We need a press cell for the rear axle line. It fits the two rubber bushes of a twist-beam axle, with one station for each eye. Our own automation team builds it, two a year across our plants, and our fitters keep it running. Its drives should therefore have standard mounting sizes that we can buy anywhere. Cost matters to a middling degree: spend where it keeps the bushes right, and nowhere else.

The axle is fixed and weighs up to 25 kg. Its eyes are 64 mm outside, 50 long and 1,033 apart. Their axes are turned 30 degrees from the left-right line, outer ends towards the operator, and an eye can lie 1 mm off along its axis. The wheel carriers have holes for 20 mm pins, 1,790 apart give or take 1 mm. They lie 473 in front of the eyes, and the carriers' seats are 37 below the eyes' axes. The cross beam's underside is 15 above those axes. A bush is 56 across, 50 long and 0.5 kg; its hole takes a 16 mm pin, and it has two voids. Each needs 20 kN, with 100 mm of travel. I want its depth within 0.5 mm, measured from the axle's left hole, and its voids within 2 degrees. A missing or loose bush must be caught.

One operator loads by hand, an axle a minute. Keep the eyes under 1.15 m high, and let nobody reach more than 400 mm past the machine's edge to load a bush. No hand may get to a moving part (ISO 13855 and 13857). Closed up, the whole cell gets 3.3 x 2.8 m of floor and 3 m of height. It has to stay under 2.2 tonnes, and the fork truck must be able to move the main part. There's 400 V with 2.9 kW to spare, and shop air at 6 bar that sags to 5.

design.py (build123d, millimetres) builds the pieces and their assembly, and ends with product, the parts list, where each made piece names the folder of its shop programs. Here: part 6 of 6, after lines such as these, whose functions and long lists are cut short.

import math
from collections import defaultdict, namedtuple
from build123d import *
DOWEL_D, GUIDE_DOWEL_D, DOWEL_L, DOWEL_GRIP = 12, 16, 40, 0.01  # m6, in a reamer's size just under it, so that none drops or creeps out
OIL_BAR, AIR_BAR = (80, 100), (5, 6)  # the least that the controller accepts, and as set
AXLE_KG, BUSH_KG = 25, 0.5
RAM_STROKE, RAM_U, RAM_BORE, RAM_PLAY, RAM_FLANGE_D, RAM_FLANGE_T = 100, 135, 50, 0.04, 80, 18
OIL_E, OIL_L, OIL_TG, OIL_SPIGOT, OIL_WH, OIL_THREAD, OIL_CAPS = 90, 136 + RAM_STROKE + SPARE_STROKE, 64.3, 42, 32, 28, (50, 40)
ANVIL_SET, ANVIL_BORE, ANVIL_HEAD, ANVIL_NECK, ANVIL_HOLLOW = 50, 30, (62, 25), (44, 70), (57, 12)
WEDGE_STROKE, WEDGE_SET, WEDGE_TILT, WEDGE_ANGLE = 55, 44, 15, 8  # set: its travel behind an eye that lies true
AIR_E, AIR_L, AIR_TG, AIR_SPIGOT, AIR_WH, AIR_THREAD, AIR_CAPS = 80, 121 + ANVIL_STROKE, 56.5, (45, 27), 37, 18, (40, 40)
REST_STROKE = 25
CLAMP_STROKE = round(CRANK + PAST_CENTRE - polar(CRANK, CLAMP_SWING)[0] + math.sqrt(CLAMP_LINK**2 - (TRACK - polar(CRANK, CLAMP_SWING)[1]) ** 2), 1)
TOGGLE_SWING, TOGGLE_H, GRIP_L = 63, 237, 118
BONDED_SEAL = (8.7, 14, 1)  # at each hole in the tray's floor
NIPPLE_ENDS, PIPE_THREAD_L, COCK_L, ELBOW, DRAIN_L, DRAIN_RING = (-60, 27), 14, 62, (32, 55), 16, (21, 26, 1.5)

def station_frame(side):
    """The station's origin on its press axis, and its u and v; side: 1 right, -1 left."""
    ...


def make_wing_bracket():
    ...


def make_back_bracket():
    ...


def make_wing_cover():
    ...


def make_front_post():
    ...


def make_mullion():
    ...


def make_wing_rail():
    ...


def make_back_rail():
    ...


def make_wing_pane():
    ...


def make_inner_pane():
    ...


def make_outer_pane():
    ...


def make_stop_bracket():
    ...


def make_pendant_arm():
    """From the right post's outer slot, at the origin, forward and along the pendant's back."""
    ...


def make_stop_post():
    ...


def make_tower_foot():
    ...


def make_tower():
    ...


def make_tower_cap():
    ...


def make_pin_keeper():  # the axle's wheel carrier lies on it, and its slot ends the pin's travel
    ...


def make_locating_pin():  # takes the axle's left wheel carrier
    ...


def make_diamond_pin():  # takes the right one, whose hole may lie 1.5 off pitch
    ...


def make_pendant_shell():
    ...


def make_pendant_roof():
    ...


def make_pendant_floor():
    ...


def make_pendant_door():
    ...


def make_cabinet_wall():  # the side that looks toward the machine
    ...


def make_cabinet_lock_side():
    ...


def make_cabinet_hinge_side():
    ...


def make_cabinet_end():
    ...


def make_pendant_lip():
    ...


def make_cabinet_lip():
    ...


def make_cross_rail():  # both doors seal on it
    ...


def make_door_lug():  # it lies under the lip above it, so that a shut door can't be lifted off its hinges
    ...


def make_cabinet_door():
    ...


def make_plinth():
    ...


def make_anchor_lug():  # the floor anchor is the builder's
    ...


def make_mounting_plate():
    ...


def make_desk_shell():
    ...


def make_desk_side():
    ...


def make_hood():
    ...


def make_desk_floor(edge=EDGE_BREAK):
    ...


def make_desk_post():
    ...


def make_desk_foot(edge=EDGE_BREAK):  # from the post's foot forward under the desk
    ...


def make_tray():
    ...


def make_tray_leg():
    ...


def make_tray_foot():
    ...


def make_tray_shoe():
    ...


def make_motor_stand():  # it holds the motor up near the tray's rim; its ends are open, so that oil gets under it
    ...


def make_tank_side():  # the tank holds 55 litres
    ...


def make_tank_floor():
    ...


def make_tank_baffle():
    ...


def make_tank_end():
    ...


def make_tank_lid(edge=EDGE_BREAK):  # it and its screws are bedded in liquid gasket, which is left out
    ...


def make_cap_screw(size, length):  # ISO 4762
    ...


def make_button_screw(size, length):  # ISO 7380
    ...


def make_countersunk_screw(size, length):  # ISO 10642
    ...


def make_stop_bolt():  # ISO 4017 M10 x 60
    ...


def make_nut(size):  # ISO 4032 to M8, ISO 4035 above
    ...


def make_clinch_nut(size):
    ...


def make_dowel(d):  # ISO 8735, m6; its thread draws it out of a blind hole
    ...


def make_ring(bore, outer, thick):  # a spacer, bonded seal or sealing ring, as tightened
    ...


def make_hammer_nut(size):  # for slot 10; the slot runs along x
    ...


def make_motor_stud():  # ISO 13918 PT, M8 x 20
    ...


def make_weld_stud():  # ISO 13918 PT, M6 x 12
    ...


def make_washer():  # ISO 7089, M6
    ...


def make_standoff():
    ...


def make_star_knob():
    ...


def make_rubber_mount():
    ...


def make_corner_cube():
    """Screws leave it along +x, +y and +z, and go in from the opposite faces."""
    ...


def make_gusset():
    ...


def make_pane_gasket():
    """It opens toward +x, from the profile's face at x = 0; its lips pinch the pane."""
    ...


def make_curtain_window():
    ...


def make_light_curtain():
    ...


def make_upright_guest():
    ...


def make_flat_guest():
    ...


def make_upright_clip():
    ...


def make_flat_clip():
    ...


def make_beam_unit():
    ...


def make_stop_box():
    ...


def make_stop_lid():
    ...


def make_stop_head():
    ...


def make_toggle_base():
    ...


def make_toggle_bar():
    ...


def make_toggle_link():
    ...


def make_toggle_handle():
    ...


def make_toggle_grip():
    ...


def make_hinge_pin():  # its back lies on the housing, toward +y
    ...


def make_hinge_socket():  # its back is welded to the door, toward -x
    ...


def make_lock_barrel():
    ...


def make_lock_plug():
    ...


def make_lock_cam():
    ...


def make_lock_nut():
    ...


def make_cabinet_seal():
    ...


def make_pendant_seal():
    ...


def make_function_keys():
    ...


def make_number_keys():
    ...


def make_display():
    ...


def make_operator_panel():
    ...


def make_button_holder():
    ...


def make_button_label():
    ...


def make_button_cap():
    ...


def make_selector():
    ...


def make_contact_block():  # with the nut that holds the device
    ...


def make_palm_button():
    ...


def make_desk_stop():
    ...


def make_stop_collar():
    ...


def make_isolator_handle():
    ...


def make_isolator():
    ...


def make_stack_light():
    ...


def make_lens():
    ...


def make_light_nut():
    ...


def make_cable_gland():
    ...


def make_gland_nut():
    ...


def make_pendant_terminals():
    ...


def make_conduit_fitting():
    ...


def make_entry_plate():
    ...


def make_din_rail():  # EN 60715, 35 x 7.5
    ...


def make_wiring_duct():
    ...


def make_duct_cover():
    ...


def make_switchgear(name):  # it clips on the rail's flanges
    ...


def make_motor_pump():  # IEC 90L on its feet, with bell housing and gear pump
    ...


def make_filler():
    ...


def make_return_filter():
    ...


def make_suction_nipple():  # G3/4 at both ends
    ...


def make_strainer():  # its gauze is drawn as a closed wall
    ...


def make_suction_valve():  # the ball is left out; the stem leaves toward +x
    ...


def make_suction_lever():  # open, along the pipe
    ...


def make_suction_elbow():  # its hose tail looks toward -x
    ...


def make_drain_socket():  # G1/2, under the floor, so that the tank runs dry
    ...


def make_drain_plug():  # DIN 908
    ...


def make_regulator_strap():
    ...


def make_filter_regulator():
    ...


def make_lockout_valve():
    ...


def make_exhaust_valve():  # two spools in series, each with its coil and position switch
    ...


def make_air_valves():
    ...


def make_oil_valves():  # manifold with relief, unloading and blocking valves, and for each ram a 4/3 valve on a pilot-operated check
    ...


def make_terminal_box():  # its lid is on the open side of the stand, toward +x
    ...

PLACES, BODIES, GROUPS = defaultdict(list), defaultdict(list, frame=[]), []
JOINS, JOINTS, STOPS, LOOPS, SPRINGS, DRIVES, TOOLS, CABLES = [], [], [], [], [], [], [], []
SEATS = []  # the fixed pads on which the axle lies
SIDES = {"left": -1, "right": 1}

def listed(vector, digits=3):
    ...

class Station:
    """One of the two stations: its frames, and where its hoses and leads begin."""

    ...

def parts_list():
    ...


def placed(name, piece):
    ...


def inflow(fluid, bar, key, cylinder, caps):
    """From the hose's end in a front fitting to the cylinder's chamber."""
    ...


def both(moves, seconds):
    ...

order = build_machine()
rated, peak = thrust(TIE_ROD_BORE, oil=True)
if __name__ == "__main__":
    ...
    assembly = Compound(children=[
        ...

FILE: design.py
        *placed("Toggle base", make_toggle_base()),  # Toggle base
        *placed("Toggle handle", make_toggle_handle()),  # Toggle handle
        *placed("Toggle grip", make_toggle_grip()),  # Toggle grip
        *placed("Toggle link", make_toggle_link()),  # Toggle link
        *placed("Toggle bar", make_toggle_bar()),  # Toggle bar
        *placed("Stop post", make_stop_post()),  # Stop post
        *placed("Stop bolt", make_stop_bolt()),  # Stop bolt
        *placed("Tower foot", make_tower_foot()),  # Tower foot
        *placed("Tower", make_tower()),  # Tower
        *placed("Tower cap", make_tower_cap()),  # Tower cap
        *placed("Locating pin", make_locating_pin()),  # Locating pin
        *placed("Diamond pin", make_diamond_pin()),  # Diamond pin
        *placed("Pin keeper", make_pin_keeper()),  # Pin keeper
        *placed("Star knob", make_star_knob()),  # Star knob
        *placed("Air valves", make_air_valves()),  # Air valves
        *placed("Oil valves", make_oil_valves()),  # Oil valves
        *placed("Terminal box", make_terminal_box()),  # Terminal box
        *placed("Exhaust valve", make_exhaust_valve()),  # Exhaust valve
        *placed("Back rail", make_back_rail()),  # Back rail
        *placed("Corner cube", make_corner_cube()),  # Corner cube
        *placed("Wing rail", make_wing_rail()),  # Wing rail
        *placed("Mullion", make_mullion()),  # Mullion
        *placed("Front post", make_front_post()),  # Front post
        *placed("Pane gasket", make_pane_gasket()),  # Pane gasket
        *placed("Wing pane", make_wing_pane()),  # Wing pane
        *placed("Inner pane", make_inner_pane()),  # Inner pane
        *placed("Outer pane", make_outer_pane()),  # Outer pane
        *placed("Wing bracket", make_wing_bracket()),  # Wing bracket
        *placed("Back bracket", make_back_bracket()),  # Back bracket
        *placed("Wing cover", make_wing_cover()),  # Wing cover
        *placed("Gusset", make_gusset()),  # Gusset
        *placed("Light curtain", make_light_curtain()),  # Light curtain
        *placed("Curtain window", make_curtain_window()),  # Curtain window
        *placed("Beam unit", make_beam_unit()),  # Beam unit
        *placed("Flat curtain guest", make_flat_guest()),  # Flat curtain guest
        *placed("Flat guest clip", make_flat_clip()),  # Flat guest clip
        *placed("Upright curtain guest", make_upright_guest()),  # Upright curtain guest
        *placed("Upright guest clip", make_upright_clip()),  # Upright guest clip
        *placed("Stop bracket", make_stop_bracket()),  # Stop bracket
        *placed("Stop box", make_stop_box()),  # Stop box
        *placed("Stop lid", make_stop_lid()),  # Stop lid
        *placed("Stop head", make_stop_head()),  # Stop head
        *placed("Cabinet wall", make_cabinet_wall()),  # Cabinet wall
        *placed("Cabinet lock side", make_cabinet_lock_side()),  # Cabinet lock side
        *placed("Cabinet hinge side", make_cabinet_hinge_side()),  # Cabinet hinge side
        *placed("Cabinet end", make_cabinet_end()),  # Cabinet end
        *placed("Cabinet lip", make_cabinet_lip()),  # Cabinet lip
        *placed("Cross rail", make_cross_rail()),  # Cross rail
        *placed("Plinth", make_plinth()),  # Plinth
        *placed("Anchor lug", make_anchor_lug()),  # Anchor lug
        *placed("Entry plate", make_entry_plate()),  # Entry plate
        *placed("Standoff", make_standoff()),  # Standoff
        *placed("Wall screw", make_button_screw(6, 10)),  # Wall screw
        *placed("Mounting plate", make_mounting_plate()),  # Mounting plate
        *placed("DIN rail", make_din_rail()),  # DIN rail
        *placed("Wiring duct", make_wiring_duct()),  # Wiring duct
        *placed("Motor breaker", make_switchgear("Motor breaker")),  # Motor breaker
        *placed("Contactor", make_switchgear("Contactor")),  # Contactor
        *placed("Line breaker", make_switchgear("Line breaker")),  # Line breaker
        *placed("Power supply", make_switchgear("Power supply")),  # Power supply
        *placed("Fuse module", make_switchgear("Fuse module")),  # Fuse module
        *placed("Controller", make_switchgear("Controller")),  # Controller
        *placed("Signal module", make_switchgear("Signal module")),  # Signal module
        *placed("Analogue module", make_switchgear("Analogue module")),  # Analogue module
        *placed("Safety relay", make_switchgear("Safety relay")),  # Safety relay
        *placed("Two-hand relay", make_switchgear("Two-hand relay")),  # Two-hand relay
        *placed("Power terminals", make_switchgear("Power terminals")),  # Power terminals
        *placed("Terminal strip", make_switchgear("Terminal strip")),  # Terminal strip
        *placed("Duct cover", make_duct_cover()),  # Duct cover
        *placed("Isolator handle", make_isolator_handle()),  # Isolator handle
        *placed("Isolator", make_isolator()),  # Isolator
        *placed("Tray", make_tray()),  # Tray
        *placed("Tray leg", make_tray_leg()),  # Tray leg
        *placed("Tray foot", make_tray_foot()),  # Tray foot
        *placed("Tray shoe", make_tray_shoe()),  # Tray shoe
        *placed("Motor stand", make_motor_stand()),  # Motor stand
        *placed("Motor stud", make_motor_stud()),  # Motor stud
        *placed("Bonded seal", make_ring(*BONDED_SEAL)),  # Bonded seal
        *placed("Tank floor", make_tank_floor()),  # Tank floor
        *placed("Tank side", make_tank_side()),  # Tank side
        *placed("Tank end", make_tank_end()),  # Tank end
        *placed("Suction nipple", make_suction_nipple()),  # Suction nipple
        *placed("Tank baffle", make_tank_baffle()),  # Tank baffle
        *placed("Drain socket", make_drain_socket()),  # Drain socket
        *placed("Sealing ring", make_ring(*DRAIN_RING)),  # Sealing ring
        *placed("Drain plug", make_drain_plug()),  # Drain plug
        *placed("Strainer", make_strainer()),  # Strainer
        *placed("Suction valve", make_suction_valve()),  # Suction valve
        *placed("Suction lever", make_suction_lever()),  # Suction lever
        *placed("Suction elbow", make_suction_elbow()),  # Suction elbow
        *placed("Weld stud", make_weld_stud()),  # Weld stud
        *placed("Tank lid", make_tank_lid()),  # Tank lid
        *placed("Filler", make_filler()),  # Filler
        *placed("Return filter", make_return_filter()),  # Return filter
        *placed("Rubber mount", make_rubber_mount()),  # Rubber mount
        *placed("Regulator strap", make_regulator_strap()),  # Regulator strap
        *placed("Filter regulator", make_filter_regulator()),  # Filter regulator
        *placed("Lock-out valve", make_lockout_valve()),  # Lock-out valve
        *placed("Washer", make_washer()),  # Washer
        *placed("Motor pump", make_motor_pump()),  # Motor pump
        *placed("Cabinet door", make_cabinet_door()),  # Cabinet door
        *placed("Door lug", make_door_lug()),  # Door lug
        *placed("Cabinet seal", make_cabinet_seal()),  # Cabinet seal
        *placed("Hinge socket", make_hinge_socket()),  # Hinge socket
        *placed("Lock barrel", make_lock_barrel()),  # Lock barrel
        *placed("Lock plug", make_lock_plug()),  # Lock plug
        *placed("Lock nut", make_lock_nut()),  # Lock nut
        *placed("Lock cam", make_lock_cam()),  # Lock cam
        *placed("Hinge pin", make_hinge_pin()),  # Hinge pin
        *placed("Pendant shell", make_pendant_shell()),  # Pendant shell
        *placed("Pendant floor", make_pendant_floor()),  # Pendant floor
        *placed("Pendant roof", make_pendant_roof()),  # Pendant roof
        *placed("Pendant lip", make_pendant_lip()),  # Pendant lip
        *placed("Green lens", make_lens()),  # Green lens
        *placed("Amber lens", make_lens()),  # Amber lens
        *placed("Red lens", make_lens()),  # Red lens
        *placed("Stack light", make_stack_light()),  # Stack light
        *placed("Light nut", make_light_nut()),  # Light nut
        *placed("Pendant terminals", make_pendant_terminals()),  # Pendant terminals
        *placed("Cable gland", make_cable_gland()),  # Cable gland
        *placed("Gland nut", make_gland_nut()),  # Gland nut
        *placed("Pendant arm", make_pendant_arm()),  # Pendant arm
        *placed("Pendant door", make_pendant_door()),  # Pendant door
        *placed("Pendant seal", make_pendant_seal()),  # Pendant seal
        *placed("Operator panel", make_operator_panel()),  # Operator panel
        *placed("Display", make_display()),  # Display
        *placed("Function keys", make_function_keys()),  # Function keys
        *placed("Number keys", make_number_keys()),  # Number keys
        *placed("Button holder", make_button_holder()),  # Button holder
        *placed("Button label", make_button_label()),  # Button label
        *placed("Black button", make_button_cap()),  # Black button
        *placed("Button contacts", make_contact_block()),  # Button contacts
        *placed("Green button", make_button_cap()),  # Green button
        *placed("Red button", make_button_cap()),  # Red button
        *placed("White button", make_button_cap()),  # White button
        *placed("Selector", make_selector()),  # Selector
        *placed("Desk foot", make_desk_foot()),  # Desk foot
        *placed("Desk post", make_desk_post()),  # Desk post
        *placed("Desk floor", make_desk_floor()),  # Desk floor
        *placed("Conduit fitting", make_conduit_fitting()),  # Conduit fitting
        *placed("Desk shell", make_desk_shell()),  # Desk shell

        *placed("Desk side", make_desk_side()),  # Desk side
        *placed("Hood", make_hood()),  # Hood
        *placed("Palm button", make_palm_button()),  # Palm button
        *placed("Palm contacts", make_contact_block()),  # Palm contacts
        *placed("Desk stop", make_desk_stop()),  # Desk stop
        *placed("Stop collar", make_stop_collar()),  # Stop collar
        *placed("Stop contacts", make_contact_block()),  # Stop contacts
        *placed("Button screw M4x8", make_button_screw(4, 8)),  # Button screw M4x8
        *placed("Button screw M4x10", make_button_screw(4, 10)),  # Button screw M4x10
        *placed("Button screw M4x16", make_button_screw(4, 16)),  # Button screw M4x16
        *placed("Button screw M5x8", make_button_screw(5, 8)),  # Button screw M5x8
        *placed("Button screw M6x10", make_button_screw(6, 10)),  # Button screw M6x10
        *placed("Button screw M6x16", make_button_screw(6, 16)),  # Button screw M6x16
        *placed("Cap screw M4x8", make_cap_screw(4, 8)),  # Cap screw M4x8
        *placed("Cap screw M4x50", make_cap_screw(4, 50)),  # Cap screw M4x50
        *placed("Cap screw M5x25", make_cap_screw(5, 25)),  # Cap screw M5x25
        *placed("Cap screw M6x10", make_cap_screw(6, 10)),  # Cap screw M6x10
        *placed("Cap screw M6x16", make_cap_screw(6, 16)),  # Cap screw M6x16
        *placed("Cap screw M6x20", make_cap_screw(6, 20)),  # Cap screw M6x20
        *placed("Cap screw M6x25", make_cap_screw(6, 25)),  # Cap screw M6x25
        *placed("Cap screw M6x30", make_cap_screw(6, 30)),  # Cap screw M6x30
        *placed("Cap screw M6x35", make_cap_screw(6, 35)),  # Cap screw M6x35
        *placed("Cap screw M6x55", make_cap_screw(6, 55)),  # Cap screw M6x55
        *placed("Cap screw M6x65", make_cap_screw(6, 65)),  # Cap screw M6x65
        *placed("Cap screw M6x100", make_cap_screw(6, 100)),  # Cap screw M6x100
        *placed("Cap screw M8x20", make_cap_screw(8, 20)),  # Cap screw M8x20
        *placed("Cap screw M8x25", make_cap_screw(8, 25)),  # Cap screw M8x25
        *placed("Cap screw M8x30", make_cap_screw(8, 30)),  # Cap screw M8x30
        *placed("Cap screw M8x60", make_cap_screw(8, 60)),  # Cap screw M8x60
        *placed("Cap screw M8x90", make_cap_screw(8, 90)),  # Cap screw M8x90
        *placed("Cap screw M8x100", make_cap_screw(8, 100)),  # Cap screw M8x100
        *placed("Cap screw M10x40", make_cap_screw(10, 40)),  # Cap screw M10x40
        *placed("Cap screw M12x40", make_cap_screw(12, 40)),  # Cap screw M12x40
        *placed("Cap screw M12x45", make_cap_screw(12, 45)),  # Cap screw M12x45
        *placed("Clinch nut M4", make_clinch_nut(4)),  # Clinch nut M4
        *placed("Clinch nut M5", make_clinch_nut(5)),  # Clinch nut M5
        *placed("Clinch nut M6", make_clinch_nut(6)),  # Clinch nut M6
        *placed("Countersunk screw M5x20", make_countersunk_screw(5, 20)),  # Countersunk screw M5x20
        *placed("Countersunk screw M6x16", make_countersunk_screw(6, 16)),  # Countersunk screw M6x16
        *placed("Countersunk screw M8x30", make_countersunk_screw(8, 30)),  # Countersunk screw M8x30
        *placed("Countersunk screw M12x40", make_countersunk_screw(12, 40)),  # Countersunk screw M12x40
        *placed("Dowel", make_dowel(DOWEL_D)),  # Dowel
        *placed("Hammer nut M6", make_hammer_nut(6)),  # Hammer nut M6
        *placed("Hammer nut M8", make_hammer_nut(8)),  # Hammer nut M8
        *placed("Nut M4", make_nut(4)),  # Nut M4
        *placed("Nut M6", make_nut(6)),  # Nut M6
        *placed("Nut M8", make_nut(8)),  # Nut M8
        *placed("Nut M10", make_nut(10)),  # Nut M10
        *placed("Nut M20", make_nut(20)),  # Nut M20
    ])
    product = {
        "name": "Twin-station axle bush press",
        "yearly": 2,
        "pieces": parts_list(),
        "bodies": dict(BODIES),
        "joins": JOINS,
        "joints": JOINTS,
        "stops": STOPS,
        "loops": LOOPS,
        "springs": SPRINGS,
        "drives": DRIVES,
        "tools": TOOLS,
        "carries": [{"on": SEATS, "newtons": round(AXLE_KG * 9.81)}],
        # 400 V 3~ 16 A, mains cable 5 x 2.5 straight to the shrouded isolator, outside the ducts; then motor breaker, two contactors in series, power terminals, motor cable 4 x 1.5, pump motor 4.6 A.
        # Earth, from the earth terminals: the motor by its cable; the cabinet, each of its doors and the base by a wire to a stud of their own. Pendant and desk hold only 24 V.
        # 24 V 10 A, from the power supply behind the line breaker, through four fuses, set to 2, 2, 2 and 8 A: controller, modules and sensors 1.2 A; panel and stack light 1.1 A; curtain, its guests and beams 1.2 A;
        # and behind the relays the contactors' coils 0.5 A, eight air coils and the exhaust valve 0.5 A, two of the four oil coils, the unloading and the blocking valve 5 A, by the valve cable and the terminal box.
        # Inputs: a station's six cylinder switches, its clamp's plug and its stroke sensor by its sensor box and station cable; both oil pressure transducers by the valve cable; the air switch by its lead.
        # A wedge counts as locked in its switch's window, which ends short of the cylinder's cap: one that runs through has met no anvil.
        # A bush is good if its force over the stroke stays in its window and the ram ends within 0.2 of the stop ring; a missing bush or axle shows as no force.
        # The two 24 V strips have 108 ways for 91 cores: stations 22, valves 33, desk 12, pendant 12, curtains 10, air switch 2.
        # Six of the pendant's buttons go to the panel's own inputs, and the panel and stack light to the controller by the pendant cable. The white one resets the two safety relays.
        # The stop relay takes both stop buttons and drops both contactors. The valves' 24 V runs in two channels through it, the curtain's relay and the two-hand relay, so that each of them stops every drive:
        # the oil valves centre, the blocking valve shuts and the check valves hold the rams; the exhaust valve dumps the air and the air valves centre, which vents clamps and anvils and holds wedges and rests.
        # The curtain feeds and scans its guests through their link cables, so a broken beam in any of the three opens its two outputs.
        # A shut clamp stays locked past centre. All stands within 0.22 s, before a hand gets from the curtain's field to a nip.
        # No relay closes again until the valves' position switches show them at rest.
        "cables": CABLES,
        "order": order,
        # Dowelled at assembly: each ram guide in its frame, and stations and towers on the table after they are set to the master axle
        "tolerances": {"together": [["Cheek A", "Ram guide"], ["Cheek B", "Ram guide"], ["Sub-plate", "Table"], ["Tower foot", "Table"]]},
        "show": [both({"handle": TOGGLE_SWING, "clamp": CLAMP_STROKE}, 0.8), both({"rest": REST_STROKE, "handle": 0}, 0.7), both({"clamp": 0}, 0.7), both({"anvil": ANVIL_SET}, 0.5),
                 both({"wedge": WEDGE_SET}, 0.5), both({"ram": RAM_STROKE}, 1.6), both({"ram": 0, "wedge": 0}, 1), both({"anvil": 0, "rest": 0}, 0.5)],
        "spec": {
            "grams": 1850000,
            "volts": 400,
            "watts": 2900,
            "work": [{"drive": f"{hand} ram", "by": "fluid", "out": f"{hand} ram", "travel": RAM_STROKE, "newtons": 20000, "rated": rated} for hand in SIDES],
            "loads": [{"on": piece, "newtons": peak, "way": listed(station_frame(-1)[1] * way)} for piece, way in (("Cylinder plate-1", 1), ("Wedge case-1", -1))],
            "flows": [inflow("oil", OIL_BAR[1], "ram", Station("left").press, OIL_CAPS), inflow("air", AIR_BAR[1], "anvil", Station("left").backing, AIR_CAPS)],
        },
    }
